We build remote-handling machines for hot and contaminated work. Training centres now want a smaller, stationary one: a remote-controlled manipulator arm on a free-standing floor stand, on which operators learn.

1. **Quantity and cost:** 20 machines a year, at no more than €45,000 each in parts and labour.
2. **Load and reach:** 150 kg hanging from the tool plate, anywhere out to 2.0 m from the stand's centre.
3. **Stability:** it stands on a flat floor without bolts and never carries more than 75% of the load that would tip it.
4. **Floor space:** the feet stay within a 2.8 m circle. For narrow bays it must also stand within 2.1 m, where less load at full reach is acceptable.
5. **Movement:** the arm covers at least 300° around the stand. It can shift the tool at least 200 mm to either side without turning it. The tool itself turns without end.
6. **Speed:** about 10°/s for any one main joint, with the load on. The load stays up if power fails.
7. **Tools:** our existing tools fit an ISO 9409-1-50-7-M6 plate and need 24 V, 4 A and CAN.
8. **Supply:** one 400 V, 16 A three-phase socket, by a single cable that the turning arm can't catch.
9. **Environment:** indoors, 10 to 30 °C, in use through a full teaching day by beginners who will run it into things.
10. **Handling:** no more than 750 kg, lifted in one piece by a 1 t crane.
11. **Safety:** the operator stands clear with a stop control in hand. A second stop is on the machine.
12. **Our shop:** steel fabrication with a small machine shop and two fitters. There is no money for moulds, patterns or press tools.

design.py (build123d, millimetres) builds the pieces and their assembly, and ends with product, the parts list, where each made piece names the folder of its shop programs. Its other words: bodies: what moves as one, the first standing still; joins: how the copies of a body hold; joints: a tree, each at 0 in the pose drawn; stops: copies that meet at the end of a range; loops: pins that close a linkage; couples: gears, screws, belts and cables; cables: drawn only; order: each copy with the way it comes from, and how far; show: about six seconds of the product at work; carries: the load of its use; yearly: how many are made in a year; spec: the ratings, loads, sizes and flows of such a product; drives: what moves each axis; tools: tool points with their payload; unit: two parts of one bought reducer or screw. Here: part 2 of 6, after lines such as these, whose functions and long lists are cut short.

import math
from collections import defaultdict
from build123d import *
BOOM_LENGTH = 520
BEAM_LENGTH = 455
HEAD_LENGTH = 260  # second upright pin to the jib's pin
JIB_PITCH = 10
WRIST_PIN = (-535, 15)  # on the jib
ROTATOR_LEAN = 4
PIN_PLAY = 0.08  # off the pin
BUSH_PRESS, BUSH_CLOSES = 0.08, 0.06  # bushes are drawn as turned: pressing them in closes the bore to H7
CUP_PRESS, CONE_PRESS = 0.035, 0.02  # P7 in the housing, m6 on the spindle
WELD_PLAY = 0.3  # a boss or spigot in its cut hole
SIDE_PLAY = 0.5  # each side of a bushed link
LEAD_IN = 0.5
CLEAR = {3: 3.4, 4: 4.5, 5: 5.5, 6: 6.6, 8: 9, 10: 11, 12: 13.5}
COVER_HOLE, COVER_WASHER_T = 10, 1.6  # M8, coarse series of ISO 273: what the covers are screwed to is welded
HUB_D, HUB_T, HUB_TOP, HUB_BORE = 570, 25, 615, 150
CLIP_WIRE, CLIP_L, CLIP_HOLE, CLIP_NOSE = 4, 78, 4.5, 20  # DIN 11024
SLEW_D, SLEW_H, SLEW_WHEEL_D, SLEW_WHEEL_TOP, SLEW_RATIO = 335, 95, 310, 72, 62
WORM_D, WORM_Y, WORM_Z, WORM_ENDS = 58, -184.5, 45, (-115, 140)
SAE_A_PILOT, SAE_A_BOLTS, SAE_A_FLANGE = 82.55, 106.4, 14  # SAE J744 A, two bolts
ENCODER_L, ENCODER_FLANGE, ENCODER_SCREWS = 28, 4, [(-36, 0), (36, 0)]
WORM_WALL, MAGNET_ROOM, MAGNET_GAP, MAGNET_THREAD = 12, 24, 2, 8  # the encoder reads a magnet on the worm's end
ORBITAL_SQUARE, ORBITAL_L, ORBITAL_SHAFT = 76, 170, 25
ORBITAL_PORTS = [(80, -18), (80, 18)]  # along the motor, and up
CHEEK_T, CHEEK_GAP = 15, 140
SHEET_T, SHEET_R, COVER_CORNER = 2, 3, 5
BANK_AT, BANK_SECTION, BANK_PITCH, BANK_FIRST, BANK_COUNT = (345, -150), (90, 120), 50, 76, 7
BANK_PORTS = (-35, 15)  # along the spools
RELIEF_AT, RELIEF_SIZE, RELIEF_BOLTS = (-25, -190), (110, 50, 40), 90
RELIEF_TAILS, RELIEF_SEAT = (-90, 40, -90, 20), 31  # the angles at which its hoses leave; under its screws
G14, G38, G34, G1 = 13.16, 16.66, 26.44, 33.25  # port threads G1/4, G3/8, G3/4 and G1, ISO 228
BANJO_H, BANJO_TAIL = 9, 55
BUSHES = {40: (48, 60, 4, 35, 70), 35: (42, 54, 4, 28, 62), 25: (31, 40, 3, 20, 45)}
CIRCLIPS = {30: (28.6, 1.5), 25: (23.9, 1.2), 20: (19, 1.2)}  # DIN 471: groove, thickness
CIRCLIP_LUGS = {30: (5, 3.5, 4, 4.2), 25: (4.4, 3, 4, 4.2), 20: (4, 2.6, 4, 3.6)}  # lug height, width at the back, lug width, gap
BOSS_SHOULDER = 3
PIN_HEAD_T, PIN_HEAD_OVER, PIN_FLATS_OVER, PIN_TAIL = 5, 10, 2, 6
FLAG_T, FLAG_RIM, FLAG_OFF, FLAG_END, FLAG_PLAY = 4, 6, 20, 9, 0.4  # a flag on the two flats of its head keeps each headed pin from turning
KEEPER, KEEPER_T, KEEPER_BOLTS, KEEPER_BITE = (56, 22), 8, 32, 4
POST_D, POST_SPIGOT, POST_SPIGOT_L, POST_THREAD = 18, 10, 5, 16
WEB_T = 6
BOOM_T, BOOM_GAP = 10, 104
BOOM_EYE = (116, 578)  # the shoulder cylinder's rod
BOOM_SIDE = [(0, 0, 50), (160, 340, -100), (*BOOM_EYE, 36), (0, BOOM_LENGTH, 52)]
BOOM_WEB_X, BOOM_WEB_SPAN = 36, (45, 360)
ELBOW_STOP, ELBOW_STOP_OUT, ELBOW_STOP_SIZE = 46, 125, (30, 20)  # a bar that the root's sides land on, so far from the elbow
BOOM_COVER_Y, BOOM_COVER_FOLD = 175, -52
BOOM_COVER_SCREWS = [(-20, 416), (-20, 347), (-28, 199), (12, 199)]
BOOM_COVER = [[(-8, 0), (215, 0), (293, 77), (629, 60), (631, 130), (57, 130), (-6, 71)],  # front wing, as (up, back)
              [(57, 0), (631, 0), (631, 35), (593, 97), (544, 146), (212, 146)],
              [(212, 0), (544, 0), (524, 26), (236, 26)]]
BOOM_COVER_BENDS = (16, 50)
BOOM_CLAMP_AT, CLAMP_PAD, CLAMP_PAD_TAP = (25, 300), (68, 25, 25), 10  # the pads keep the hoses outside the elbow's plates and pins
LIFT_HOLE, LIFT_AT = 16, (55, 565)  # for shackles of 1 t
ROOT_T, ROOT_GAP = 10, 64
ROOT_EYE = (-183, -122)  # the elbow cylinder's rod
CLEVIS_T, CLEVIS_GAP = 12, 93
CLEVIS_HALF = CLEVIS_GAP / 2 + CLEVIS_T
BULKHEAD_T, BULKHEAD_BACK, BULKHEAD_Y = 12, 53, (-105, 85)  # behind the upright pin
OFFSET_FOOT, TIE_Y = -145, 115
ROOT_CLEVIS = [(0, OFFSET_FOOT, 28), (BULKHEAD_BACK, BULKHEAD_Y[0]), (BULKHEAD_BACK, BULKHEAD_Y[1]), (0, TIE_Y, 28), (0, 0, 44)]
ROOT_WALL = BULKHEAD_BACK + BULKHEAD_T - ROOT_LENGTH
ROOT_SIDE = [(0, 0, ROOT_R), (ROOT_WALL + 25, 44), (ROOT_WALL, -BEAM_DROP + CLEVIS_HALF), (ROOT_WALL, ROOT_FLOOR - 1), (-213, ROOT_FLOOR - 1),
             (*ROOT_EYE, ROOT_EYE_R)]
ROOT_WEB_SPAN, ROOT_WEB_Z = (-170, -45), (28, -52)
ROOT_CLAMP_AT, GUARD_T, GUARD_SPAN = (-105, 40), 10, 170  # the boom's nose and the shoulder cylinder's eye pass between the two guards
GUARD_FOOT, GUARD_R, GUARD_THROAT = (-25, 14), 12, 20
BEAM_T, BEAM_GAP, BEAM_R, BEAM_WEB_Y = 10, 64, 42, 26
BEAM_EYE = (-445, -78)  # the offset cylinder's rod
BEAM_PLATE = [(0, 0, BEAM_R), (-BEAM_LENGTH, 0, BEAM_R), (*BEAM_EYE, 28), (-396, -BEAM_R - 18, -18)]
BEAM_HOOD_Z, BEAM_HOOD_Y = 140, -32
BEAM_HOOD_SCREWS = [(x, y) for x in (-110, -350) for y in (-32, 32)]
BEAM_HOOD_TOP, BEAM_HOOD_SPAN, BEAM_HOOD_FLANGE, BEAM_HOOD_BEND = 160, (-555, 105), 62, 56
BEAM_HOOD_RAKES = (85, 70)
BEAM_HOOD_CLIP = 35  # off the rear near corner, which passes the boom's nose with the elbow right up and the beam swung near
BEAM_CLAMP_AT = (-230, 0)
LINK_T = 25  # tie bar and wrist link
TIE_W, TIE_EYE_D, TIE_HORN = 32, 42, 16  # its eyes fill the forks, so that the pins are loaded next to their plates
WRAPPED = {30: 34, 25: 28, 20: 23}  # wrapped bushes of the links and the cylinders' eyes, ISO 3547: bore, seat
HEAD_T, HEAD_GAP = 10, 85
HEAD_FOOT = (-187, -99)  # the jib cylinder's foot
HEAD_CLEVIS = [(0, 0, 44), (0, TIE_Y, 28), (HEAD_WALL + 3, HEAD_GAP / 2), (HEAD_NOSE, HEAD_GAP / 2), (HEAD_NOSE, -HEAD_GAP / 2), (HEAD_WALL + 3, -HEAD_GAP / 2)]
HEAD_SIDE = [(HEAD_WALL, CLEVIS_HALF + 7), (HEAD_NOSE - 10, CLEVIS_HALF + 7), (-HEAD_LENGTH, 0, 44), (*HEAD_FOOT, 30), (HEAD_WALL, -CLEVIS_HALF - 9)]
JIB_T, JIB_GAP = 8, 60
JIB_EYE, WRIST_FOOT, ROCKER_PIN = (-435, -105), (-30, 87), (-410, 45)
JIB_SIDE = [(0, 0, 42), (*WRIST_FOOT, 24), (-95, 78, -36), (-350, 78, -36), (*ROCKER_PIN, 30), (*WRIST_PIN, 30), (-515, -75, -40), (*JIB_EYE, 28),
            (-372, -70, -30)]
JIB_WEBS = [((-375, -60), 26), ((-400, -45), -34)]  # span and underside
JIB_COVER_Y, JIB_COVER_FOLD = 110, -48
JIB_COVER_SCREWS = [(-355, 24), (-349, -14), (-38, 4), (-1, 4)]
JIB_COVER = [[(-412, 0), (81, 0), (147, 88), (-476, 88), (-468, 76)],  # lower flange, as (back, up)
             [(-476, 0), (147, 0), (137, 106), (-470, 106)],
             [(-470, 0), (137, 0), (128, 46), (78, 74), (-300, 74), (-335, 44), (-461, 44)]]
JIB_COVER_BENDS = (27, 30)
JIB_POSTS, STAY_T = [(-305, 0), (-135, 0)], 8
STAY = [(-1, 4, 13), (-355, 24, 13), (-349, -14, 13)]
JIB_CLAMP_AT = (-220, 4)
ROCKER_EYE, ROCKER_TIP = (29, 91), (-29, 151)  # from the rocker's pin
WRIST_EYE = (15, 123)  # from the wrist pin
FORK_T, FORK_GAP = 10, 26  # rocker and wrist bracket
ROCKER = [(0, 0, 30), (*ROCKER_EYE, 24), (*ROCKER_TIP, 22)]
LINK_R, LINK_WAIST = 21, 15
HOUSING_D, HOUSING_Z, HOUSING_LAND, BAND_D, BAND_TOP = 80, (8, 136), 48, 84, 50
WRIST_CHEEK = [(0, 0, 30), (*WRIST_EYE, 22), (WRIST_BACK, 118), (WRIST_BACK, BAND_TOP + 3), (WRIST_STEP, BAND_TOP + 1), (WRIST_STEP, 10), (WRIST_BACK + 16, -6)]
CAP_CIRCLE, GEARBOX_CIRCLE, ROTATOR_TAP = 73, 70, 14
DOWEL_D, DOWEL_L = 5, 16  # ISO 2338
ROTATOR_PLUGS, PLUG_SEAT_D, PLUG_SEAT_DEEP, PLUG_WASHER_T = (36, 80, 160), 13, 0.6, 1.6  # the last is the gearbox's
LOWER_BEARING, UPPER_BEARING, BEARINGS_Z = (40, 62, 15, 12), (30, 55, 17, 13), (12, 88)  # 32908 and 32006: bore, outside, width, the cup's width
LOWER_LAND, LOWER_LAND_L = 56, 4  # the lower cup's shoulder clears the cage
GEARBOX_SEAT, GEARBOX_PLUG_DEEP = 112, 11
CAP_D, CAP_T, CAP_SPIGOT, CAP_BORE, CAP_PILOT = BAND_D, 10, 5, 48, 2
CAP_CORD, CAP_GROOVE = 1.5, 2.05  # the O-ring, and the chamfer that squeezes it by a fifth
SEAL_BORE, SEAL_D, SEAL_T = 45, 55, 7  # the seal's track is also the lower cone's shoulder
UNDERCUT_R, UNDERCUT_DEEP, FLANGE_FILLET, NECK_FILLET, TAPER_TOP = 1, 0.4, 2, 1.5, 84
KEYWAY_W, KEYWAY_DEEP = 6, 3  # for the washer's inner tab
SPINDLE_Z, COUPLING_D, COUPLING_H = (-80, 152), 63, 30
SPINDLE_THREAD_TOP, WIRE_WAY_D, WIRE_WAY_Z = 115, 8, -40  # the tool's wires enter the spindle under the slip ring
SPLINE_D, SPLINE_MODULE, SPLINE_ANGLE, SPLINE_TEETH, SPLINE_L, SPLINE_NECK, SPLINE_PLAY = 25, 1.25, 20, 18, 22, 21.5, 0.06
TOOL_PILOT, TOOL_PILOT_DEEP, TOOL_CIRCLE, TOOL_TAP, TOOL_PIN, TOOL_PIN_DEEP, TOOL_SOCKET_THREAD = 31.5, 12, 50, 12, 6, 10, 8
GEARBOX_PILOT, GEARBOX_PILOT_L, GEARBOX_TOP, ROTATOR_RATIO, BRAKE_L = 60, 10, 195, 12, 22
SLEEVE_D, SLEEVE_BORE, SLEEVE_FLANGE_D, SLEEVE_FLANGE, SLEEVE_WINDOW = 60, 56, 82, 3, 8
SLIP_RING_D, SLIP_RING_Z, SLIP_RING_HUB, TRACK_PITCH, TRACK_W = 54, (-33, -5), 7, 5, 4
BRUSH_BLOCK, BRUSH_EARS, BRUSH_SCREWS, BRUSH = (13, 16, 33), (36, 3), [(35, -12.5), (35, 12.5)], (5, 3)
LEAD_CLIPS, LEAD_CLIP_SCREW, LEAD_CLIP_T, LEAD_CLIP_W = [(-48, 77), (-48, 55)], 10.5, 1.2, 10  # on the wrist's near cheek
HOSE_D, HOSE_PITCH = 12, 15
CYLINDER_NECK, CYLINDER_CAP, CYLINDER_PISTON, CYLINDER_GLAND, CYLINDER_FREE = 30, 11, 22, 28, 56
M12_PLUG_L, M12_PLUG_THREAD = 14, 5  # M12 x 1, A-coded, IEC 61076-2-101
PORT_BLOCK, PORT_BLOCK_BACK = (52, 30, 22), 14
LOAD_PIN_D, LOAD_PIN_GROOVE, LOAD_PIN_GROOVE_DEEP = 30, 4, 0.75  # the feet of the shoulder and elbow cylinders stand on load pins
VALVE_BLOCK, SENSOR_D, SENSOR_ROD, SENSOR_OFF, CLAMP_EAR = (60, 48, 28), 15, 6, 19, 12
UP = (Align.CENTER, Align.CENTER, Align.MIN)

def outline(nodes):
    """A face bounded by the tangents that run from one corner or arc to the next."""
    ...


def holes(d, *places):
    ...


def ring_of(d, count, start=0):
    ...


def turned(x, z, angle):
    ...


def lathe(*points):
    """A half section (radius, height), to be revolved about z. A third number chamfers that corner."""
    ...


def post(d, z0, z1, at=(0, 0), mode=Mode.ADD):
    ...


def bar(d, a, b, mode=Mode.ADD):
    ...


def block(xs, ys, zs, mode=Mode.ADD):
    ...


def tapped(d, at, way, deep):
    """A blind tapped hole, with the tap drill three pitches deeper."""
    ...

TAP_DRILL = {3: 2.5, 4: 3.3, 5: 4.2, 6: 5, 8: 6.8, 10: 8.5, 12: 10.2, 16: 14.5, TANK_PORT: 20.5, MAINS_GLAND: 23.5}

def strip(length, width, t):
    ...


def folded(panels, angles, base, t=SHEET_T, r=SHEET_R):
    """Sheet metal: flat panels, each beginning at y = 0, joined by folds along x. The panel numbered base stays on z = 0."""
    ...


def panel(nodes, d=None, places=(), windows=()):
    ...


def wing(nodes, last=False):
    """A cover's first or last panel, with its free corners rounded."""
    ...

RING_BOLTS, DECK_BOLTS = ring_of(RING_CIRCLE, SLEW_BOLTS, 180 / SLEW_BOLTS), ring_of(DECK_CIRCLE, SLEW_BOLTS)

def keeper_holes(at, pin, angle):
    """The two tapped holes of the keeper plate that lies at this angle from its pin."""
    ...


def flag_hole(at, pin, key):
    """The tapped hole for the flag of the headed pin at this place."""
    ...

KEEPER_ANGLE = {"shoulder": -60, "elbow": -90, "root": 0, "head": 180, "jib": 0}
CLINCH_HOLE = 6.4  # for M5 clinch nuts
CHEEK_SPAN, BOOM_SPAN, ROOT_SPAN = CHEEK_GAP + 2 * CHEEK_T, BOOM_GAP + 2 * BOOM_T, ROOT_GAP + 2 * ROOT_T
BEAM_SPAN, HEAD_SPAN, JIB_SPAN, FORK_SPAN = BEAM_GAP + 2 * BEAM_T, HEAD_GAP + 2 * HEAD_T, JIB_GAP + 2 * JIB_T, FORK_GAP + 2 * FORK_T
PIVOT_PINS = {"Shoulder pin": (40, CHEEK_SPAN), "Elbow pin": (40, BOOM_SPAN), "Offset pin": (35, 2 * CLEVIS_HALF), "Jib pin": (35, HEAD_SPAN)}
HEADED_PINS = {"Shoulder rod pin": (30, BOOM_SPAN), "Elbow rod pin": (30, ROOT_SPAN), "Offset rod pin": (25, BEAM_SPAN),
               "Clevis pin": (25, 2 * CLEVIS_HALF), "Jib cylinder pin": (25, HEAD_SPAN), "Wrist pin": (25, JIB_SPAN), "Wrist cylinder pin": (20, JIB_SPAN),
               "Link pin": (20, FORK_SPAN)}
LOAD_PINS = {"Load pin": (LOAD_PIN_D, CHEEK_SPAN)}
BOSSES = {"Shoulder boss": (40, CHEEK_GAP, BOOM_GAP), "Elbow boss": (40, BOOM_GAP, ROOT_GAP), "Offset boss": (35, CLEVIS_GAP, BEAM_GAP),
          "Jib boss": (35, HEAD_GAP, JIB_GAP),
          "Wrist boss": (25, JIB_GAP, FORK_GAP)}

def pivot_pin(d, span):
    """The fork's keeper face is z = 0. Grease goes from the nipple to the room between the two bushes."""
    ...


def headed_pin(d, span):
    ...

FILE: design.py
def pin_flag(d):
    head = (d + PIN_HEAD_OVER) / 2
    with BuildSketch() as opening:
        Circle(head + FLAG_PLAY / 2)
        Rectangle(2 * d, d + PIN_FLATS_OVER + FLAG_PLAY, mode=Mode.INTERSECT)
    with BuildPart() as flag:
        with BuildSketch():
            add(outline([(0, 0, head + FLAG_RIM), (d / 2 + FLAG_OFF, 0, FLAG_END)]))
            add(opening.sketch, mode=Mode.SUBTRACT)
            holes(CLEAR[6], (d / 2 + FLAG_OFF, 0))
        extrude(amount=FLAG_T)
    return flag.part


def make_pin_flag_30():
    return pin_flag(30)


def make_pin_flag_25():
    return pin_flag(25)


def make_pin_flag_20():
    return pin_flag(20)


def boss_length(pin, gap):
    return gap - 2 * (BUSHES[pin][2] + SIDE_PLAY)


def sleeve(bore, d, length):
    with BuildPart() as part:
        revolve(lathe((bore / 2, 0, LEAD_IN), (d / 2, 0, LEAD_IN), (d / 2, length, LEAD_IN), (bore / 2, length, LEAD_IN)), Axis.Z)
    return part.part


def boss(pin, gap, between):
    length, d = boss_length(pin, gap), BUSHES[pin][4]
    with BuildPart() as part:
        add(sleeve(BUSHES[pin][0], d, length))
        with BuildSketch(Plane.XY.offset(length / 2)):
            Circle(d / 2 + BOSS_SHOULDER)
            holes(d - 1, (0, 0))
        extrude(amount=between / 2, both=True)
    return part.part


def boss_hole(pin):
    return BUSHES[pin][4] + WELD_PLAY


def bush(pin):
    seat, flange, t, length, _ = BUSHES[pin]
    r, bore = (seat + BUSH_PRESS) / 2, (pin + BUSH_CLOSES) / 2
    with BuildPart() as part:
        revolve(lathe((bore, -length, LEAD_IN), (r, -length, LEAD_IN), (r, 0), (flange / 2, 0), (flange / 2, t), (bore, t, LEAD_IN)), Axis.Z)
    return part.part


def make_shoulder_pin():
    return pivot_pin(*PIVOT_PINS["Shoulder pin"])


def make_elbow_pin():
    return pivot_pin(*PIVOT_PINS["Elbow pin"])


def make_offset_pin():
    return pivot_pin(*PIVOT_PINS["Offset pin"])


def make_jib_pin():
    return pivot_pin(*PIVOT_PINS["Jib pin"])


LOAD_PIN_SOCKET = Pos(0, 0, -CHEEK_SPAN - PIN_TAIL) * Rot(180, 0, 0)


def make_load_pin():  # its gauges lie under the two grooves, between the cylinder's eye and the cheeks
    r = LOAD_PIN_D / 2
    with BuildPart() as pin:
        add(headed_pin(*LOAD_PINS["Load pin"]))
        for z in (-CHEEK_T - SIDE_PLAY, CHEEK_T + SIDE_PLAY - CHEEK_SPAN):
            low, high = z - LOAD_PIN_GROOVE / 2, z + LOAD_PIN_GROOVE / 2
            revolve(lathe((r - LOAD_PIN_GROOVE_DEEP, low), (r, low), (r, high), (r - LOAD_PIN_GROOVE_DEEP, high)), Axis.Z, mode=Mode.SUBTRACT)
        bar(12, LOAD_PIN_SOCKET.position, (LOAD_PIN_SOCKET * Pos(0, 0, -M12_PLUG_THREAD - 1)).position, Mode.SUBTRACT)
    return pin.part


def make_shoulder_rod_pin():
    return headed_pin(*HEADED_PINS["Shoulder rod pin"])


def make_elbow_rod_pin():
    return headed_pin(*HEADED_PINS["Elbow rod pin"])


def make_offset_rod_pin():
    return headed_pin(*HEADED_PINS["Offset rod pin"])


def make_clevis_pin():
    return headed_pin(*HEADED_PINS["Clevis pin"])


def make_jib_cylinder_pin():
    return headed_pin(*HEADED_PINS["Jib cylinder pin"])


def make_wrist_pin():
    return headed_pin(*HEADED_PINS["Wrist pin"])


def make_wrist_cylinder_pin():
    return headed_pin(*HEADED_PINS["Wrist cylinder pin"])


def make_link_pin():
    return headed_pin(*HEADED_PINS["Link pin"])


def make_shoulder_boss():
    return boss(*BOSSES["Shoulder boss"])


def make_elbow_boss():
    return boss(*BOSSES["Elbow boss"])


def make_offset_boss():
    return boss(*BOSSES["Offset boss"])


def make_jib_boss():
    return boss(*BOSSES["Jib boss"])


WRIST_NIPPLE = Pos(BUSHES[25][4] / 2 + BOSS_SHOULDER, 0, boss_length(25, JIB_GAP) / 2) * Rot(0, 90, 0)


def make_wrist_boss():
    pin, gap, between = BOSSES["Wrist boss"]
    with BuildPart() as part:
        add(boss(pin, gap, between))
        bar(8, (0, 0, WRIST_NIPPLE.position.Z), (WRIST_NIPPLE * Pos(0, 0, 1)).position, Mode.SUBTRACT)  # M8 x 1, into the room between the bushes
    return part.part


def make_bush_40():
    return bush(40)


def make_bush_35():
    return bush(35)


def make_bush_25():
    return bush(25)


def make_keeper_plate():
    with BuildPart() as keeper:
        with BuildSketch():
            RectangleRounded(KEEPER[1], KEEPER[0], 3)
            holes(CLEAR[8], (0, -KEEPER_BOLTS / 2), (0, KEEPER_BOLTS / 2))
        extrude(amount=KEEPER_T)
    return keeper.part


POSTS = {"Boom post": BOOM_COVER_Y - SHEET_T - BOOM_SPAN / 2, "Beam post": BEAM_HOOD_Z - SHEET_T - BEAM_GAP / 2 - BEAM_T,
         "Jib post": JIB_COVER_Y - SHEET_T - STAY_T - JIB_SPAN / 2}


def cover_post(length):
    with BuildPart() as part:
        revolve(lathe((0, length), (0, -POST_SPIGOT_L), (POST_SPIGOT / 2, -POST_SPIGOT_L, LEAD_IN), (POST_SPIGOT / 2, 0), (POST_D / 2, 0),
                      (POST_D / 2, length, LEAD_IN)), Axis.Z)
        tapped(8, (0, 0, length), (0, 0, -1), POST_THREAD)
    return part.part


def make_boom_post():
    return cover_post(POSTS["Boom post"])


def make_beam_post():
    return cover_post(POSTS["Beam post"])


def make_jib_post():
    return cover_post(POSTS["Jib post"])


# ================================================================ First section

CLAMP_BOLTS = 52  # the two screws of a hose clamp
PAD_SCREWS = [(s * CLAMP_BOLTS / 2, 0) for s in (-1, 1)]
ROOT_CLAMP_SCREWS = [(ROOT_CLAMP_AT[0], ROOT_CLAMP_AT[1] + s * CLAMP_BOLTS / 2) for s in (-1, 1)]
BEAM_CLAMP_SCREWS = [(BEAM_CLAMP_AT[0], s * CLAMP_BOLTS / 2) for s in (-1, 1)]
JIB_CLAMP_SCREWS = [(JIB_CLAMP_AT[0], JIB_CLAMP_AT[1] + s * CLAMP_BOLTS / 2) for s in (-1, 1)]


def make_boom_side():
    with BuildPart() as side:
        with BuildSketch():
            add(outline(BOOM_SIDE))
            holes(boss_hole(40), (0, 0))
            holes(40, (0, BOOM_LENGTH))
            holes(30, BOOM_EYE)
            holes(8, *keeper_holes((0, BOOM_LENGTH), 40, KEEPER_ANGLE["elbow"]))
            holes(6, flag_hole(BOOM_EYE, 30, "boom eye"))
            holes(LIFT_HOLE, LIFT_AT)
            holes(POST_SPIGOT + WELD_PLAY, *BOOM_COVER_SCREWS)
        extrude(amount=BOOM_T)
    return side.part


def make_boom_web():
    return strip(BOOM_WEB_SPAN[1] - BOOM_WEB_SPAN[0], BOOM_GAP, WEB_T)


def make_clamp_pad():
    with BuildPart() as pad:
        Box(*CLAMP_PAD, align=UP)
        for at in PAD_SCREWS:
            tapped(6, (*at, CLAMP_PAD[2]), (0, 0, -1), CLAMP_PAD_TAP)
    return pad.part


def make_elbow_stop():
    return strip(ELBOW_STOP_SIZE[0], BOOM_GAP, ELBOW_STOP_SIZE[1])


def boom_cover_sheet(hand=1):
    front, face, flange = BOOM_COVER
    screws = [(z, x - BOOM_COVER_FOLD) for x, z in BOOM_COVER_SCREWS]
    return [wing(front), panel(face, COVER_HOLE, screws), wing(flange, True)], [hand * a for a in BOOM_COVER_BENDS], 1


def make_near_boom_cover():
    return folded(*boom_cover_sheet())


def make_far_boom_cover():
    with BuildPart() as cover:
        mirror(make_near_boom_cover(), Plane.XY.offset(SHEET_T / 2))
    return cover.part


# ================================================================ Second section


def make_root_side():
    with BuildPart() as side:
        with BuildSketch():
            add(outline(ROOT_SIDE))
            holes(boss_hole(40), (0, 0))
            holes(30, ROOT_EYE)
            holes(6, flag_hole(ROOT_EYE, 30, "root eye"))
        extrude(amount=ROOT_T)
    return side.part


def make_root_web():
    return strip(ROOT_WEB_SPAN[1] - ROOT_WEB_SPAN[0], ROOT_GAP, WEB_T)


def make_root_bulkhead():
    return strip(BULKHEAD_Y[1] - BULKHEAD_Y[0], 2 * CLEVIS_HALF, BULKHEAD_T)


def make_hose_guard():
    low, high = GUARD_FOOT
    throat = (ROOT_CLAMP_AT[0] - GUARD_R - GUARD_THROAT - 2, high + GUARD_THROAT, -GUARD_THROAT)
    with BuildPart() as guard:
        with BuildSketch():
            add(outline([(ROOT_WALL, low), *[(*at, GUARD_R) for at in ROOT_CLAMP_SCREWS], throat, (ROOT_WALL, high)]))
            holes(6, *ROOT_CLAMP_SCREWS)
        extrude(amount=GUARD_T)
    return guard.part


def make_root_clevis():
    with BuildPart() as clevis:
        with BuildSketch():
            add(outline(ROOT_CLEVIS))
            holes(35, (0, 0))
            holes(25, (0, OFFSET_FOOT), (0, TIE_Y))
            holes(6, flag_hole((0, OFFSET_FOOT), 25, "offset foot"), flag_hole((0, TIE_Y), 25, "root tie"))
            holes(8, *keeper_holes((0, 0), 35, KEEPER_ANGLE["root"]))
        extrude(amount=CLEVIS_T)
    return clevis.part


def make_beam_plate():
    with BuildPart() as plate:
        with BuildSketch():
            add(outline(BEAM_PLATE))
            holes(boss_hole(35), (0, 0), (-BEAM_LENGTH, 0))
            holes(25, BEAM_EYE)
            holes(6, *BEAM_CLAMP_SCREWS, flag_hole(BEAM_EYE, 25, "beam eye"))
            holes(POST_SPIGOT + WELD_PLAY, *BEAM_HOOD_SCREWS)
        extrude(amount=BEAM_T)
    return plate.part


BEAM_WEB_IN = 40


def make_beam_web():
    return strip(BEAM_LENGTH - 2 * BEAM_WEB_IN, BEAM_GAP, WEB_T)


def beam_hood_sheet():
    (x0, x1), (front, rear), w = BEAM_HOOD_SPAN, BEAM_HOOD_RAKES, BEAM_HOOD_FLANGE
    screws = [(x, y - BEAM_HOOD_Y + BEAM_HOOD_TOP / 2) for x, y in BEAM_HOOD_SCREWS]
    top = [(x0, 0), (x1 - BEAM_HOOD_CLIP, 0), (x1, BEAM_HOOD_CLIP), (x1, BEAM_HOOD_TOP), (x0, BEAM_HOOD_TOP)]
    return [wing([(x0 + front, 0), (x1 - rear, 0), (x1 - BEAM_HOOD_CLIP, w), (x0, w)]), panel(top, COVER_HOLE, screws),
            wing([(x0, 0), (x1, 0), (x1 - rear, w), (x0 + front, w)], True)], (-BEAM_HOOD_BEND,) * 2, 1


def make_beam_hood():
    return folded(*beam_hood_sheet())


def link(length, r, waist, pin):
    blend = 40
    x = math.sqrt((r + blend + 0.5) ** 2 - (waist + blend) ** 2)
    with BuildPart() as part:
        with BuildSketch():
            add(outline([(0, 0, r), (x, -waist - blend, -blend), (length - x, -waist - blend, -blend), (length, 0, r), (length - x, waist + blend, -blend),
                         (x, waist + blend, -blend)]))
            holes(WRAPPED[pin], (0, 0), (length, 0))
        extrude(amount=LINK_T)
    return part.part


TIE_EYE_L = CLEVIS_GAP - 2 * SIDE_PLAY


def make_tie_bar():  # its ends are saddles for the eyes
    with BuildPart() as tie_bar:
        with BuildSketch():
            with Locations((BEAM_LENGTH / 2, 0)):
                Rectangle(BEAM_LENGTH - 2 * TIE_HORN, TIE_W)
            holes(TIE_EYE_D, (0, 0), (BEAM_LENGTH, 0))
        extrude(amount=LINK_T)
    return tie_bar.part


def make_tie_eye():
    return sleeve(WRAPPED[25], TIE_EYE_D, TIE_EYE_L)


def make_head_clevis():
    with BuildPart() as clevis:
        with BuildSketch():
            add(outline(HEAD_CLEVIS))
            holes(35, (0, 0))
            holes(25, (0, TIE_Y))
            holes(6, flag_hole((0, TIE_Y), 25, "head tie"))
            holes(8, *keeper_holes((0, 0), 35, KEEPER_ANGLE["head"]))
        extrude(amount=CLEVIS_T)
    return clevis.part


def make_head_side():
    with BuildPart() as side:
        with BuildSketch():
            add(outline(HEAD_SIDE))
            holes(35, (-HEAD_LENGTH, 0))
            holes(25, HEAD_FOOT)
            holes(6, flag_hole(HEAD_FOOT, 25, "head foot"))
            holes(8, *keeper_holes((-HEAD_LENGTH, 0), 35, KEEPER_ANGLE["jib"]))
        extrude(amount=HEAD_T)
    return side.part


def make_head_wall():
    return strip(CLEVIS_GAP, HEAD_GAP, HEAD_T)


# ================================================================ Jib and wrist


def make_jib_side():
    with BuildPart() as side:
        with BuildSketch():
            add(outline(JIB_SIDE))
            holes(boss_hole(35), (0, 0))
            holes(25, WRIST_PIN, ROCKER_PIN, JIB_EYE)
            holes(20, WRIST_FOOT)
            holes(6, *JIB_CLAMP_SCREWS, flag_hole(WRIST_PIN, 25, "wrist pin"), flag_hole(ROCKER_PIN, 25, "rocker pin"),
                  flag_hole(JIB_EYE, 25, "jib eye"), flag_hole(WRIST_FOOT, 20, "wrist foot"))
            holes(POST_SPIGOT + WELD_PLAY, *JIB_POSTS)
        extrude(amount=JIB_T)
    return side.part


def make_jib_top_web():
    (x0, x1), _ = JIB_WEBS[0]
    return strip(x1 - x0, JIB_GAP, WEB_T)


def make_jib_bottom_web():
    (x0, x1), _ = JIB_WEBS[1]
    return strip(x1 - x0, JIB_GAP, WEB_T)


def cover_stay(face):
    """face: the side whose countersinks lie under the cover, 0 or STAY_T."""
    deep = (SUNK_HEAD - CLEAR[8]) / 2
    with BuildPart() as stay:
        with BuildSketch():
            add(outline(STAY))
            holes(8, *JIB_COVER_SCREWS)
            holes(CLEAR[8], *JIB_POSTS)
        extrude(amount=STAY_T)
        for x, z in JIB_POSTS:
            add(Solid.make_cone(SUNK_HEAD / 2, CLEAR[8] / 2, deep, Plane((x, z, face), z_dir=(0, 0, -1 if face else 1))), mode=Mode.SUBTRACT)
    return stay.part


SUNK_HEAD = 18  # countersink for ISO 10642 M8


def make_near_cover_stay():
    return cover_stay(STAY_T)


def make_far_cover_stay():
    return cover_stay(0)


def jib_cover_sheet(hand=1):
    lower, face, upper = JIB_COVER
    screws = [(x, z - JIB_COVER_FOLD) for x, z in JIB_COVER_SCREWS]
    return [wing(lower), panel(face, COVER_HOLE, screws), wing(upper, True)], [-hand * a for a in JIB_COVER_BENDS], 1


def make_near_jib_cover():
    return folded(*jib_cover_sheet())


def make_far_jib_cover():
    with BuildPart() as cover:
        mirror(make_near_jib_cover(), Plane.XY.offset(SHEET_T / 2))
    return cover.part


def make_rocker_plate():
    with BuildPart() as plate:
        with BuildSketch():
            add(outline(ROCKER))
            holes(boss_hole(25), (0, 0))
            holes(20, ROCKER_EYE, ROCKER_TIP)
            holes(6, flag_hole(ROCKER_EYE, 20, "rocker eye"), flag_hole(ROCKER_TIP, 20, "rocker tip"))
        extrude(amount=FORK_T)
    return plate.part


WRIST_TURN = JIB_PITCH + ROTATOR_LEAN  # of the wrist's frame on the jib
LINK_FROM = tuple(p + q for p, q in zip(WRIST_PIN, turned(*WRIST_EYE, WRIST_TURN)))
LINK_TO = tuple(p + q for p, q in zip(ROCKER_PIN, ROCKER_TIP))
LINK_LENGTH = math.dist(LINK_FROM, LINK_TO)


def make_wrist_link():
    return link(LINK_LENGTH, LINK_R, LINK_WAIST, 20)


def make_wrist_cheek():
    with BuildPart() as cheek:
        with BuildSketch():
            add(outline(WRIST_CHEEK))
            holes(boss_hole(25), (0, 0))
            holes(20, WRIST_EYE)
            holes(6, flag_hole(WRIST_EYE, 20, "wrist eye"))
            holes(4, *LEAD_CLIPS)
        extrude(amount=FORK_T)
    return cheek.part


ROTATOR_SCREWS, ROTATOR_DOWELS = ring_of(CAP_CIRCLE, 4, 45), ring_of(GEARBOX_CIRCLE, 4)
GEARBOX_SCREWS = ring_of(GEARBOX_CIRCLE, 2, 60) + ring_of(GEARBOX_CIRCLE, 2, 120)  # a driver passes beside the motor's ports
DOWEL_DEEP = DOWEL_L / 2 + 1
CAP_Z = HOUSING_Z[0] - CAP_T
SEAL_Z = CAP_Z + 2
LOWER_TOP, UPPER_TOP = BEARINGS_Z[0] + LOWER_BEARING[2], BEARINGS_Z[1] + UPPER_BEARING[2]


def plug_port(z, deep):
    """A grease or vent port, spot-faced for its sealing washer."""
    bar(6, (0, deep - HOUSING_D / 2, z), (0, -HOUSING_D, z), Mode.SUBTRACT)
    bar(PLUG_SEAT_D, (0, PLUG_SEAT_DEEP - HOUSING_D / 2, z), (0, -HOUSING_D, z), Mode.SUBTRACT)


def make_rotator_housing():  # its top is made to the gearbox's output face: pilot, screws and dowels
    (z0, z1), high, land = HOUSING_Z, BEARINGS_Z[1], LOWER_TOP + LOWER_LAND_L
    lower, upper = [(bearing[1] - CUP_PRESS) / 2 for bearing in (LOWER_BEARING, UPPER_BEARING)]
    with BuildPart() as housing:
        revolve(lathe((lower, z0, CAP_GROOVE), (BAND_D / 2, z0, LEAD_IN), (BAND_D / 2, BAND_TOP, LEAD_IN), (HOUSING_D / 2, BAND_TOP),
                      (HOUSING_D / 2, z1, LEAD_IN), (GEARBOX_PILOT / 2, z1, LEAD_IN), (GEARBOX_PILOT / 2, GEARBOX_SEAT),
                      (upper, GEARBOX_SEAT, LEAD_IN), (upper, high), (HOUSING_LAND / 2, high), (HOUSING_LAND / 2, land), (LOWER_LAND / 2, land),
                      (LOWER_LAND / 2, LOWER_TOP), (lower, LOWER_TOP)), Axis.Z)
        for x, y in ROTATOR_SCREWS:
            tapped(5, (x, y, z0), (0, 0, 1), ROTATOR_TAP)
        for x, y in GEARBOX_SCREWS:
            tapped(5, (x, y, z1), (0, 0, -1), ROTATOR_TAP)
        for at in ROTATOR_DOWELS:  # these take the gearbox's torque
            post(DOWEL_D, z1 - DOWEL_DEEP, z1, at, Mode.SUBTRACT)
        for z in ROTATOR_PLUGS[:-1]:
            plug_port(z, HOUSING_D / 2)
    return housing.part


def make_rotator_cap():
    top, spigot, pilot = HOUSING_Z[0] + CAP_SPIGOT, (LOWER_BEARING[1] - PIN_PLAY) / 2, (SLEEVE_BORE - PIN_PLAY) / 2
    with BuildPart() as cap:
        revolve(lathe((CAP_BORE / 2, CAP_Z - CAP_PILOT), (pilot, CAP_Z - CAP_PILOT, LEAD_IN), (pilot, CAP_Z), (CAP_D / 2, CAP_Z, LEAD_IN),
                      (CAP_D / 2, HOUSING_Z[0], LEAD_IN), (spigot, HOUSING_Z[0]), (spigot, top, LEAD_IN),
                      (SEAL_D / 2, top, LEAD_IN), (SEAL_D / 2, SEAL_Z), (CAP_BORE / 2, SEAL_Z)), Axis.Z)
        for d, places in ((CLEAR[5], ROTATOR_SCREWS), (3, BRUSH_SCREWS)):
            for at in places:
                post(d, CAP_Z, top, at, Mode.SUBTRACT)
    return cap.part


TOOL_PIN_AT, *TOOL_SCREWS = ring_of(TOOL_CIRCLE, 8)
COUPLING_TOP = SPINDLE_Z[0] + COUPLING_H
THREAD_D, THREAD_FOOT = UPPER_BEARING[0], UPPER_TOP - 1
WIRE_WAY_TOP = WIRE_WAY_Z + WIRE_WAY_D
SLEEVE_Z = (COUPLING_TOP + 1, CAP_Z)
TRACKS_Z = [SLIP_RING_Z[0] + 1 + TRACK_W / 2 + k * TRACK_PITCH for k in range(4)]

def make_slip_ring_sleeve():
    (z0, z1), under = SLEEVE_Z, CAP_Z - SLEEVE_FLANGE
    with BuildPart() as part:
        revolve(lathe((SLEEVE_BORE / 2, z0), (SLEEVE_D / 2, z0, LEAD_IN), (SLEEVE_D / 2, under), (SLEEVE_FLANGE_D / 2, under), (SLEEVE_FLANGE_D / 2, z1),
                      (SLEEVE_BORE / 2, z1, LEAD_IN)), Axis.Z)
        for d, places in ((CLEAR[5], ROTATOR_SCREWS), (CLEAR[3], BRUSH_SCREWS)):
            for at in places:
                post(d, under, z1, at, Mode.SUBTRACT)
        with BuildSketch(Plane.YZ):  # for the brushes
            SlotCenterPoint((0, (TRACKS_Z[0] + TRACKS_Z[-1]) / 2), (0, TRACKS_Z[-1]), SLEEVE_WINDOW)
        extrude(amount=SLEEVE_D, mode=Mode.SUBTRACT)
    return part.part


SPLINE_Z, SPLINE_TIP, SPLINE_ROOT = SPINDLE_Z[1] - SPLINE_L, SPLINE_D - 0.2 * SPLINE_MODULE, SPLINE_D - 2.4 * SPLINE_MODULE
SPLINE_SHIFT = (SPLINE_D / SPLINE_MODULE - SPLINE_TEETH - 0.4) / 2
SPLINE_TOOTH = SPLINE_MODULE * (math.pi / 2 + 2 * SPLINE_SHIFT * math.tan(math.radians(SPLINE_ANGLE)))  # along the pitch circle


def spline(minor, major, play=0.0):
    """The section of the spindle's spline; with play along the pitch circle, that of the hole in its hub."""
    pitch, angle = SPLINE_MODULE * SPLINE_TEETH / 2, math.radians(SPLINE_ANGLE)
    radii = [minor / 2, (minor + major) / 4, major / 2]

    def flank(tooth, side):
        rolls = [math.acos(pitch * math.cos(angle) / r) for r in radii]
        halves = [(SPLINE_TOOTH + play) / (2 * pitch) + math.tan(angle) - angle - math.tan(a) + a for a in rolls]
        return [turned(r, 0, 360 * (tooth + 0.5) / SPLINE_TEETH + side * math.degrees(half)) for r, half in zip(radii, halves)]

    edges = []
    for k in range(SPLINE_TEETH):
        up, down = flank(k, -1), flank(k, 1)[::-1]
        edges += [Edge.make_three_point_arc(*up), Edge.make_line(up[-1], down[0]), Edge.make_three_point_arc(*down),
                  Edge.make_line(down[-1], flank(k + 1, -1)[0])]
    return Face(Wire(edges))


def round_groove(floor, z0, z1, r):
    """What a round-nosed tool takes out, down to the diameter floor."""
    corners = [(floor / 2 + r, z1 - r, r), (floor / 2 + r, z0 + r, r)][:1 + (z1 - z0 > 2 * r)]
    revolve(Plane.XZ * outline([*corners, (floor, z0), (floor, z1)]), Axis.Z, mode=Mode.SUBTRACT)


def make_rotator_spindle():
    (z0, z1), shoulder, way = SPINDLE_Z, BEARINGS_Z[0], TAP_DRILL[16] / 2
    lower, upper = [(bearing[0] + CONE_PRESS) / 2 for bearing in (LOWER_BEARING, UPPER_BEARING)]
    with BuildPart() as spindle:
        revolve(lathe((0, SPLINE_Z - NECK_FILLET), (0, WIRE_WAY_TOP), (way, WIRE_WAY_TOP), (way, z0 + TOOL_PILOT_DEEP),
                      (TOOL_PILOT / 2, z0 + TOOL_PILOT_DEEP), (TOOL_PILOT / 2, z0, LEAD_IN),
                      (COUPLING_D / 2, z0, 1), (COUPLING_D / 2, COUPLING_TOP, 1), (SEAL_BORE / 2, COUPLING_TOP), (SEAL_BORE / 2, shoulder, LEAD_IN),
                      (lower, shoulder), (lower, LOWER_TOP + 1), (upper, TAPER_TOP), (upper, THREAD_FOOT), (THREAD_D / 2, THREAD_FOOT),
                      (THREAD_D / 2, SPINDLE_THREAD_TOP, 1), (SPLINE_TIP / 2 + 1, SPINDLE_THREAD_TOP), (SPLINE_TIP / 2 + 1, SPLINE_Z - NECK_FILLET)), Axis.Z)
        fillet(spindle.edges().filter_by(GeomType.CIRCLE).filter_by_position(Axis.Z, COUPLING_TOP, COUPLING_TOP).sort_by(SortBy.RADIUS)[0], FLANGE_FILLET)
        with BuildSketch(Plane.XY.offset(SPLINE_Z - NECK_FILLET)):
            add(spline(SPLINE_ROOT, SPLINE_TIP))
        extrude(amount=SPLINE_L + NECK_FILLET)
        revolve(lathe((SPLINE_TIP / 2 - 2, z1 + 1), (SPLINE_TIP / 2 + 1, z1 - 2), (SPLINE_TIP / 2 + 1, z1 + 1)), Axis.Z, mode=Mode.SUBTRACT)  # lead-in
        round_groove(SPLINE_NECK, SPINDLE_THREAD_TOP, SPLINE_Z, NECK_FILLET)
        round_groove(2 * (lower - UNDERCUT_DEEP), shoulder, shoulder + 2 * UNDERCUT_R, UNDERCUT_R)
        with BuildSketch(Plane.YZ.offset(THREAD_D / 2 - KEYWAY_DEEP)):
            SlotCenterPoint((0, SPINDLE_THREAD_TOP), (0, THREAD_FOOT), KEYWAY_W)
        extrude(amount=2 * KEYWAY_DEEP, mode=Mode.SUBTRACT)
        for x, y in TOOL_SCREWS:
            tapped(6, (x, y, z0), (0, 0, 1), TOOL_TAP)
        post(TOOL_PIN, z0, z0 + TOOL_PIN_DEEP, TOOL_PIN_AT, Mode.SUBTRACT)
        tapped(16, (0, 0, z0 + TOOL_PILOT_DEEP), (0, 0, 1), TOOL_SOCKET_THREAD + 1)
        bar(WIRE_WAY_D, (0, 0, WIRE_WAY_Z), (SEAL_BORE, 0, WIRE_WAY_Z), Mode.SUBTRACT)
    return spindle.part


# ================================================================ Standard parts

HEADS = {3: 5.5, 4: 7, 5: 8.5, 6: 10, 8: 13, 10: 16, 12: 18}
KEYS = {3: 2.5, 4: 3, 5: 4, 6: 5, 8: 6, 10: 8, 12: 10}
BUTTONS = {4: (7.6, 2.2, 2.5), 5: (9.5, 2.75, 3), 6: (10.5, 3.3, 4), 8: (14, 4.4, 5)}


def hexagon(flats, z0, z1, mode=Mode.ADD):
    corners = ring_of(flats / math.cos(math.radians(30)), 6)
    add(Solid.extrude(Face(Wire.make_polygon([(x, y, z0) for x, y in corners])), (0, 0, z1 - z0)), mode=mode)


def cap_screw(d, length):
    with BuildPart() as screw:
        revolve(lathe((0, d), (0, -length), (d / 2, -length, d / 14), (d / 2, 0), (HEADS[d] / 2, 0), (HEADS[d] / 2, d, d / 12)), Axis.Z)
        hexagon(KEYS[d], 0.45 * d, d, Mode.SUBTRACT)
    return screw.part


def button_screw(d, length):
    head, high, key = BUTTONS[d]
    with BuildPart() as screw:
        revolve(lathe((0, high), (0, -length), (d / 2, -length, d / 14), (d / 2, 0), (head / 2, 0), (head / 2, 0.15 * high), (0.42 * head, 0.55 * high),
                      (0.24 * head, high)), Axis.Z)
        hexagon(key, 0.4 * high, high, Mode.SUBTRACT)
    return screw.part


def make_stay_screw():
    with BuildPart() as screw:
        revolve(lathe((0, 0), (0, -20), (4, -20, 0.6), (4, -4.96), (8.96, 0)), Axis.Z)
        hexagon(5, -3.5, 0, Mode.SUBTRACT)
    return screw.part


def make_nut():
    with BuildPart() as nut:
        hexagon(13, 0, 6.8)
        revolve(lathe((0, 6.8), (6.1, 6.8), (5.2, 9.2), (0, 9.2)), Axis.Z)  # the nylon insert's collar
        post(8, 0, 9.2, mode=Mode.SUBTRACT)
    return nut.part


def make_plain_nut():
    with BuildPart() as nut:
        hexagon(13, 0, 6.8)
        post(8, 0, 6.8, mode=Mode.SUBTRACT)
    return nut.part


def make_gearbox_dowel():
    with BuildPart() as dowel:
        revolve(lathe((0, 0), (DOWEL_D / 2, 0, LEAD_IN), (DOWEL_D / 2, DOWEL_L, LEAD_IN), (0, DOWEL_L)), Axis.Z)
    return dowel.part


def plain_washer(d, outer, t):
    with BuildPart() as washer:
        post(outer, 0, t)
        post(d + 0.4, 0, t, mode=Mode.SUBTRACT)
    return washer.part


def make_cap_o_ring():
    with BuildPart() as ring:
        Torus((LOWER_BEARING[1] + CAP_CORD) / 2, CAP_CORD / 2)
    return ring.part


def make_clinch_nut():
    with BuildPart() as nut:
        revolve(lathe((2.5, -0.9), (CLINCH_HOLE / 2, -0.9), (CLINCH_HOLE / 2, 0), (4.35, 0), (4.35, 2), (2.5, 2)), Axis.Z)
    return nut.part


def circlip(d):
    (groove, t), (lug, back, wide, gap) = CIRCLIPS[d], CIRCLIP_LUGS[d]
    inner, across = groove / 2, (gap + wide) / 2
    with BuildPart() as clip:
        with BuildSketch() as flat:
            with Locations((0, 0.2 * back)):
                Circle(inner + 0.8 * back)
            with Locations((-across, -0.6 * inner), (across, -0.6 * inner)):
                Rectangle(wide, inner + lug, align=(Align.CENTER, Align.MAX))
            Circle(inner + lug, mode=Mode.INTERSECT)
            Circle(inner - 0.04, mode=Mode.SUBTRACT)  # it grips the floor of its groove
            Rectangle(gap, inner + 2 * lug, align=(Align.CENTER, Align.MAX), mode=Mode.SUBTRACT)
            fillet(flat.vertices(), 0.15 * back)
            holes(2, *[(s * across, -math.sqrt((inner + lug - 2) ** 2 - across ** 2)) for s in (-1, 1)])
        extrude(amount=t)
    return clip.part


def wrapped_bush(d):
    with BuildPart() as part:
        revolve(lathe((d / 2, 0), (WRAPPED[d] / 2, 0, LEAD_IN), (WRAPPED[d] / 2, LINK_T, LEAD_IN), (d / 2, LINK_T)), Axis.Z)
    return part.part


def make_grease_nipple():
    with BuildPart() as nipple:
        revolve(lathe((0, 10), (0, -5.5), (4, -5.5), (4, 3), (2.2, 4), (2.2, 6), (3.25, 7.5), (2, 10)), Axis.Z)
        hexagon(9, 0, 3)
    return nipple.part


def make_angled_nipple():
    with BuildPart() as head:
        revolve(lathe((0, 0), (3, 0), (3, 6), (2.2, 7), (2.2, 9), (3.25, 10.5), (2, 13), (0, 13)), Axis.Z)
    with BuildPart() as nipple:
        post(8, -5.5, 0)
        Box(9, 9, 14, align=UP)
        add(Pos(0, 0, 9.5) * Rot(0, 90, 0) * head.part)
    return nipple.part


def make_r_clip():
    grip, loop, bend, y = (CLIP_NOSE + CLIP_WIRE) / 2 + 0.05, 2.4 * CLIP_WIRE, 2 * CLIP_WIRE, 3.2 * CLIP_WIRE
    x = math.sqrt((grip + bend) ** 2 - y ** 2)
    back = -x - math.sqrt((bend + loop) ** 2 - (y - loop) ** 2)
    f, g, tip = loop / (loop + bend), grip / (grip + bend), CLIP_L + back - loop - CLIP_WIRE / 2
    with BuildPart() as clip:
        with BuildLine() as wire:
            Line((tip, 0), (back, 0))
            a = TangentArc((back, 0), (back + f * (-x - back), loop + f * (y - loop)), tangent=(-1, 0))
            b = TangentArc(a @ 1, (-g * x, g * y), tangent=a % 1)
            c = TangentArc(b @ 1, (g * x, g * y), tangent=b % 1)
            TangentArc(c @ 1, (x + 0.77 * bend, y - 0.64 * bend), tangent=c % 1)
        with BuildSketch(Plane((tip, 0, 0), z_dir=(-1, 0, 0))):
            Circle(CLIP_WIRE / 2)
        sweep(path=wire.line)
    return clip.part


# ---- Hydraulics


def banjo(thread, head):
    high = BANJO_H * head / 20
    with BuildPart() as end:
        revolve(lathe((0, 2 * high), (0, -10), (thread / 2, -10, 1), (thread / 2, 0), (head / 2, 0, 1), (head / 2, 2 * high, 2)), Axis.Z)
        hexagon(0.8 * head, 2 * high, 2 * high + 5)
        bar(0.45 * head, (0, 0, high), (BANJO_TAIL - 25, 0, high))
        bar(0.8 * head, (BANJO_TAIL - 28, 0, high), (BANJO_TAIL, 0, high))  # the crimped ferrule
    return end.part


def make_hose_banjo():
    return banjo(G14, 20)


def make_pump_banjo():
    return banjo(G38, 30)


# Hose ends have a swivel nut, and go on an adaptor that is screwed into the port first.
HOSE_SIZES = {G14: ("G1/4", "DN6", 17, 9, 16), G38: ("G3/8", "DN10", 22, 12, 24), G34: ("G3/4", "DN19", 32, 22, 34)}  # hexagon, pipe, ferrule
ADAPTORS = {G14: "Port adaptor", G38: "Main adaptor", G34: "Suction adaptor"}
ADAPTOR_HEX, ADAPTOR_TIP, SWIVEL_NUT, PORT_THREAD = 7, 17, (8, 22), 10
# name: (thread, from the port to the bend, its angle, from the bend to the hose)
HOSE_TAILS = {"Hose elbow": (G14, 40, 90, 62), "Bent hose end": (G14, 28, 30, 48), "Straight hose end": (G14, 28, 0, 44), "Main hose end": (G38, 28, 0, 32),
              "Bent main end": (G38, 28, 30, 44), "Main elbow": (G38, 79, 90, 55), "Suction elbow": (G34, 50, 90, 60)}


def hose_mouth(name):
    _, out, angle, tail = HOSE_TAILS[name]
    return Pos(0, 0, out) * Rot(0, angle, 0) * Pos(0, 0, tail)


def hose_tail(name):
    size, out, angle, _ = HOSE_TAILS[name]
    (*_, flats, pipe_d, ferrule_d), ferrule = HOSE_SIZES[size], hose_mouth(name) * Pos(0, 0, -28)
    with BuildPart() as end:
        if angle:
            with BuildLine() as pipe:
                FilletPolyline((0, 0, ADAPTOR_TIP), (0, 0, out), ferrule.position, radius=pipe_d + 4)
            with BuildSketch(Plane.XY.offset(ADAPTOR_TIP)):
                Circle(pipe_d / 2)
            sweep(path=pipe.line)
        else:
            post(pipe_d, ADAPTOR_TIP, ferrule.position.Z)
        hexagon(flats, *SWIVEL_NUT)
        post(size, 0, ADAPTOR_TIP, mode=Mode.SUBTRACT)
        bar(ferrule_d, (ferrule * Pos(0, 0, -1)).position, hose_mouth(name).position)
    return end.part


def adaptor(size):
    with BuildPart() as part:
        post(size, -PORT_THREAD, ADAPTOR_TIP)
        hexagon(HOSE_SIZES[size][2], 0, ADAPTOR_HEX)
        post(HOSE_SIZES[size][3] - 3, -PORT_THREAD, ADAPTOR_TIP, mode=Mode.SUBTRACT)
    return part.part


CLAMP_SHELL, CLAMP_W, CLAMP_BORE = 11.5, 24, HOSE_D - 0.4  # screwed shut, it squeezes the hoses
CLAMP_LANES = [(x * HOSE_PITCH, z) for z in (CLAMP_SHELL, CLAMP_SHELL + HOSE_PITCH) for x in (-1, 0, 1)]
CLAMP_H = 2 * CLAMP_SHELL + HOSE_PITCH


def clamp_layer(z0, z1):
    """The clamp parts through both rows of lanes, so that finished hoses are laid in."""
    with BuildPart() as layer:
        block((-CLAMP_BOLTS / 2 - 6, CLAMP_BOLTS / 2 + 6), (-CLAMP_W / 2, CLAMP_W / 2), (z0, z1))
        for x, z in CLAMP_LANES:
            bar(CLAMP_BORE, (x, -CLAMP_W, z), (x, CLAMP_W, z), Mode.SUBTRACT)
        for s in (-1, 1):
            post(CLEAR[6], z0, z1, (s * CLAMP_BOLTS / 2, 0), Mode.SUBTRACT)
    return layer.part


def make_hose_clamp():
    return clamp_layer(CLAMP_SHELL, CLAMP_H - CLAMP_SHELL)


def make_hose_clamp_shell():
    return clamp_layer(0, CLAMP_SHELL)


def cable_sleeve(d):  # slit rubber that fills a lane round a cable
    r, half = CLAMP_BORE / 2, CLAMP_W / 2
    with BuildPart() as part:
        revolve(lathe((d / 2, -half - 2), (r + 1.2, -half - 2), (r + 1.2, -half), (r, -half), (r, half), (r + 1.2, half), (r + 1.2, half + 2),
                      (d / 2, half + 2)), Axis.Z)
        block((0, 2 * r), (-0.2, 0.2), (-CLAMP_W, CLAMP_W), Mode.SUBTRACT)
    return part.part


def cylinder_eye(c, x, way, width):
    r = c["pin"] / 2 + 10
    bar(2 * r, (x, -width / 2, 0), (x, width / 2, 0))
    bar(min(c["rod"], width - 1), (x, 0, 0), (x + way * (CYLINDER_NECK + 1), 0, 0))
    bar(WRAPPED[c["pin"]], (x, -width / 2, 0), (x, width / 2, 0), Mode.SUBTRACT)


def cylinder_front(c):
    return c["closed"] - c.get("free", CYLINDER_FREE)


def cylinder_ports(c):
    """Where the two hose ends sit, in the barrel's frame."""
    top = c["tube"] / 2
    if c["valve"]:
        return [Rot(c["ports"], 0, 0) * Pos(c["valve"], y, top + VALVE_BLOCK[2]) for y in (-12, 12)]
    return [Rot(c["ports"], 0, 0) * Pos(x, 0, top + PORT_BLOCK[2]) for x in (CYLINDER_NECK + 25, cylinder_front(c) - CYLINDER_GLAND - 14)]


def cylinder_barrel(c):
    front, floor = cylinder_front(c), CYLINDER_NECK + CYLINDER_CAP
    with BuildPart() as barrel:
        bar(c["tube"], (CYLINDER_NECK, 0, 0), (front, 0, 0))
        chamfer(barrel.edges().filter_by(GeomType.CIRCLE), 3)
        cylinder_eye(c, 0, 1, c["foot"])
        bar(c["bore"], (floor, 0, 0), (floor + CYLINDER_PISTON + c["stroke"], 0, 0), Mode.SUBTRACT)  # cap and gland end the stroke
        bar(c["rod"] + 0.1, (floor, 0, 0), (front, 0, 0), Mode.SUBTRACT)
    return barrel.part


def cylinder_rod(c):
    """Drawn closed."""
    floor = CYLINDER_NECK + CYLINDER_CAP
    with BuildPart() as rod:
        bar(c["bore"] - 0.1, (floor, 0, 0), (floor + CYLINDER_PISTON, 0, 0))
        bar(c["rod"], (floor, 0, 0), (c["closed"] - CYLINDER_NECK, 0, 0))
        cylinder_eye(c, c["closed"], -1, c["eye"])
    return rod.part


def port_valves(c):
    """A counterbalance cartridge in a block on each port, opened from the other block through a pilot pipe."""
    r, (long, wide, high) = c["tube"] / 2, PORT_BLOCK
    ends = [port.position.X for port in cylinder_ports(c)]
    with BuildPart() as valves:
        for x, way in zip(ends, (1, -1)):
            inner = x + way * (long - PORT_BLOCK_BACK)
            block(sorted((x - way * PORT_BLOCK_BACK, inner)), (-wide / 2, wide / 2), (r - 5, r + high))
            bar(15, (inner, 0, r + 14), (inner + way * 10, 0, r + 14))
            post(G14, r + high - 12, r + high, (x, 0), Mode.SUBTRACT)
        for y in (-10, 10):
            bar(6, (ends[0], y, r + 4), (ends[1], y, r + 4))
        bar(2 * r, (0, 0, 0), (c["closed"], 0, 0), Mode.SUBTRACT)
    return valves.part


def cylinder_valve(c):
    """The counterbalance block, with its steel pipes to both ends of the barrel."""
    r, (long, wide, high) = c["tube"] / 2, VALVE_BLOCK
    ends = (CYLINDER_NECK + 18, cylinder_front(c) - CYLINDER_GLAND - 12)
    with BuildPart() as valve:
        block((c["valve"] - long / 2, c["valve"] + long / 2), (-wide / 2, wide / 2), (r - 4, r + high))
        bar(8, (ends[0], 0, r + 6), (ends[1], 0, r + 6))
        for x in ends:
            post(16, r - 3, r + 13, (x, 0))
        for y in (-12, 12):
            bar(17, (c["valve"], y, r + 15), (c["valve"] + long / 2 + 12, y, r + 15))
            post(G14, r + high - 12, r + high, (c["valve"], y), Mode.SUBTRACT)
        bar(2 * r, (0, 0, 0), (c["closed"], 0, 0), Mode.SUBTRACT)
    return valve.part


def sensor_clamp(x, d, z, wide):
    """A band round barrel or rod, with an ear and a screw on each side."""
    with BuildPart() as clamp:
        with BuildSketch(Plane.YZ.offset(x)):
            add(outline([(0, 0, d / 2 + 5), (0, z, 11)]))
            Rectangle(d + 2 * CLAMP_EAR, 10)
            holes(d, (0, 0))
        extrude(amount=wide)
        for s in (-1, 1):
            post(HEADS[4], -9, 9, (x + wide / 2, s * (d / 2 + CLAMP_EAR - 4)))
    return clamp.part


def sensor_tail(c):
    return cylinder_front(c) - c["stroke"] - 21


def sensor_socket(c):
    return Pos(sensor_tail(c), 0, c["tube"] / 2 + SENSOR_OFF) * Rot(0, -90, 0)


def make_signal_plug():
    with BuildPart() as plug:
        revolve(lathe((0, M12_PLUG_L), (0, -M12_PLUG_THREAD), (6, -M12_PLUG_THREAD, LEAD_IN), (6, 0), (SENSOR_D / 2, 0), (SENSOR_D / 2, M12_PLUG_L, 1)), Axis.Z)
    return plug.part


def cylinder_sensor(c):
    z, front = c["tube"] / 2 + SENSOR_OFF, cylinder_front(c)
    with BuildPart() as sensor:
        add(sensor_clamp(front - 22, c["tube"], z, 12))
        bar(SENSOR_D, (sensor_tail(c), 0, z), (front - 4, 0, z))
        bar(SENSOR_ROD + 0.2, (sensor_tail(c) + 7, 0, z), (front, 0, z), Mode.SUBTRACT)
        bar(12, (sensor_tail(c), 0, z), (sensor_tail(c) + M12_PLUG_THREAD + 1, 0, z), Mode.SUBTRACT)
    return sensor.part


def cylinder_feeler(c):
    z, front = c["tube"] / 2 + SENSOR_OFF, cylinder_front(c)
    with BuildPart() as feeler:
        add(sensor_clamp(front + 4, c["rod"], z, 10))
        bar(SENSOR_ROD, (sensor_tail(c) + 9, 0, z), (front + 18, 0, z))
    return feeler.part


def sae_flange(z0, hole):
    with BuildSketch(Plane.XY.offset(z0)) as flange:
        add(outline([(-SAE_A_BOLTS / 2, 0, 13), (0, 0, 48), (SAE_A_BOLTS / 2, 0, 13), (0, 0, 48)]))
        holes(hole, (-SAE_A_BOLTS / 2, 0), (SAE_A_BOLTS / 2, 0))
    return flange.sketch


def keyed(d, key, z0, z1, play=0.0, mode=Mode.ADD):
    post(d + play, z0, z1, mode=mode)
    block((-(key + play) / 2, (key + play) / 2), (0, d / 2 + 3 + play), (z0, z1), mode)


def make_slew_ring():
    with BuildPart() as ring:
        revolve(lathe((HUB_BORE / 2, 0), (150, 0), (150, 13), (SLEW_WHEEL_D / 2, 13), (SLEW_WHEEL_D / 2, SLEW_WHEEL_TOP), (HUB_BORE / 2, SLEW_WHEEL_TOP)), Axis.Z)
        for at in RING_BOLTS:
            post(12, 0, 26, at, Mode.SUBTRACT)
    return ring.part


WORM_FRAME = Location(Plane((WORM_ENDS[1], WORM_Y, WORM_Z), x_dir=(0, 1, 0), z_dir=(1, 0, 0)))  # z points out of the motor's seat
WORM_L = WORM_ENDS[1] - WORM_ENDS[0]


ENCODER_FRAME = WORM_FRAME * Pos(0, 0, -WORM_L) * Rot(180, 0, 0)


def make_slew_housing():
    with BuildPart() as barrel:
        post(84, -WORM_L, 0)
        extrude(sae_flange(-22, 12), amount=22)
    with BuildPart() as room:
        post(SAE_A_PILOT + 0.05, -8, 0)
        post(WORM_D + 1, WORM_WALL - WORM_L, -30)
        post(40.1, WORM_WALL - WORM_L, 0)
        post(MAGNET_ROOM, -WORM_L, 0)
        for at in ENCODER_SCREWS:
            post(5, -WORM_L, 10 - WORM_L, at)
    with BuildPart() as housing:
        revolve(lathe((0, 7), (SLEW_D / 2, 7, 3), (SLEW_D / 2, SLEW_H, 3), (0, SLEW_H)), Axis.Z)
        add(WORM_FRAME * barrel.part)
        add(WORM_FRAME * room.part, mode=Mode.SUBTRACT)
        revolve(lathe((0, 0), (150.1, 0), (150.1, 12.9), (SLEW_WHEEL_D / 2 + 0.1, 12.9), (SLEW_WHEEL_D / 2 + 0.1, SLEW_WHEEL_TOP + 0.1),
                      (HUB_BORE / 2, SLEW_WHEEL_TOP + 0.1), (HUB_BORE / 2, SLEW_H), (0, SLEW_H)), Axis.Z, mode=Mode.SUBTRACT)
        for at in DECK_BOLTS:
            post(12, SLEW_H - 21, SLEW_H, at, Mode.SUBTRACT)
    return housing.part


WORM_END = Pos(0, 0, WORM_WALL + 0.1 - WORM_L) * Rot(180, 0, 0)


def make_encoder_magnet():
    with BuildPart() as carrier:
        post(8, -MAGNET_THREAD, 0)
        hexagon(13, 0, WORM_WALL + 0.1 - MAGNET_GAP)
    return carrier.part


def make_slew_worm():
    with BuildPart() as worm:
        post(WORM_D, WORM_END.position.Z, -30.1)
        bar(8, WORM_END.position, (WORM_END * Pos(0, 0, -MAGNET_THREAD - 2)).position, Mode.SUBTRACT)
        post(40, -31, -12)
        keyed(ORBITAL_SHAFT, 8, -52, -12, 0.05, Mode.SUBTRACT)
    return worm.part


def make_slew_encoder():
    with BuildPart() as encoder:
        revolve(lathe((0, 0), (42, 0), (42, ENCODER_FLANGE), (29, ENCODER_FLANGE), (29, ENCODER_L, 2), (0, ENCODER_L)), Axis.Z)
        post(12, ENCODER_L - M12_PLUG_THREAD - 1, ENCODER_L, mode=Mode.SUBTRACT)
        for at in ENCODER_SCREWS:
            post(CLEAR[5], 0, ENCODER_FLANGE, at, Mode.SUBTRACT)
    return encoder.part


def make_slew_motor():
    with BuildPart() as motor:
        extrude(sae_flange(0, CLEAR[12]), amount=SAE_A_FLANGE)
        post(SAE_A_PILOT, -6, 0)
        with BuildSketch(Plane.XY.offset(SAE_A_FLANGE)):
            RectangleRounded(ORBITAL_SQUARE, ORBITAL_SQUARE, 12)
        extrude(amount=ORBITAL_L - SAE_A_FLANGE - 8)
        for at in ring_of(66, 4, 45):  # the end cover's bolts
            post(15, ORBITAL_L - 8, ORBITAL_L, at)
        post(ORBITAL_SHAFT + 0.1, -6, 140, mode=Mode.SUBTRACT)
        post(56, 100, 140, mode=Mode.SUBTRACT)
        for z, y in ORBITAL_PORTS:
            bar(G14, (-ORBITAL_SQUARE / 2, y, z), (12 - ORBITAL_SQUARE / 2, y, z), Mode.SUBTRACT)
    return motor.part


def make_slew_motor_shaft():
    with BuildPart() as shaft:
        keyed(ORBITAL_SHAFT, 8, -50, -14)
        post(ORBITAL_SHAFT, -14, 101)
        post(55, 100.1, 139.9)
    return shaft.part


RELIEF_PORTS = [Pos(x, y, RELIEF_SIZE[2]) for x in (-22, 22) for y in (-12, 12)]


def make_slew_relief_valve():
    with BuildPart() as valve:
        Box(*RELIEF_SIZE, align=UP)
        bar(22, (-RELIEF_SIZE[0] / 2 - 22, 0, 18), (RELIEF_SIZE[0] / 2 + 22, 0, 18))
        for s in (-1, 1):
            post(CLEAR[8], 0, RELIEF_SEAT, (s * RELIEF_BOLTS / 2, 0), Mode.SUBTRACT)
            post(15, RELIEF_SEAT, RELIEF_SIZE[2], (s * RELIEF_BOLTS / 2, 0), Mode.SUBTRACT)
        for port in RELIEF_PORTS:
            bar(G14, port.position, port.position - Vector(0, 0, 12), Mode.SUBTRACT)
    return valve.part


BANK_LEVELS = [BANK_FIRST + k * BANK_PITCH for k in range(BANK_COUNT)]
BANK_WORK_PORTS = [Location(Plane((0, y, z), x_dir=(0, 0, 1), z_dir=(-1, 0, 0))) for z in BANK_LEVELS for y in BANK_PORTS]
BANK_MAIN_PORTS = [Location(Plane((x, BANK_SECTION[1] / 2, 32), x_dir=(0, 0, 1), z_dir=(0, 1, 0))) for x in (25, 72)]  # pressure and tank
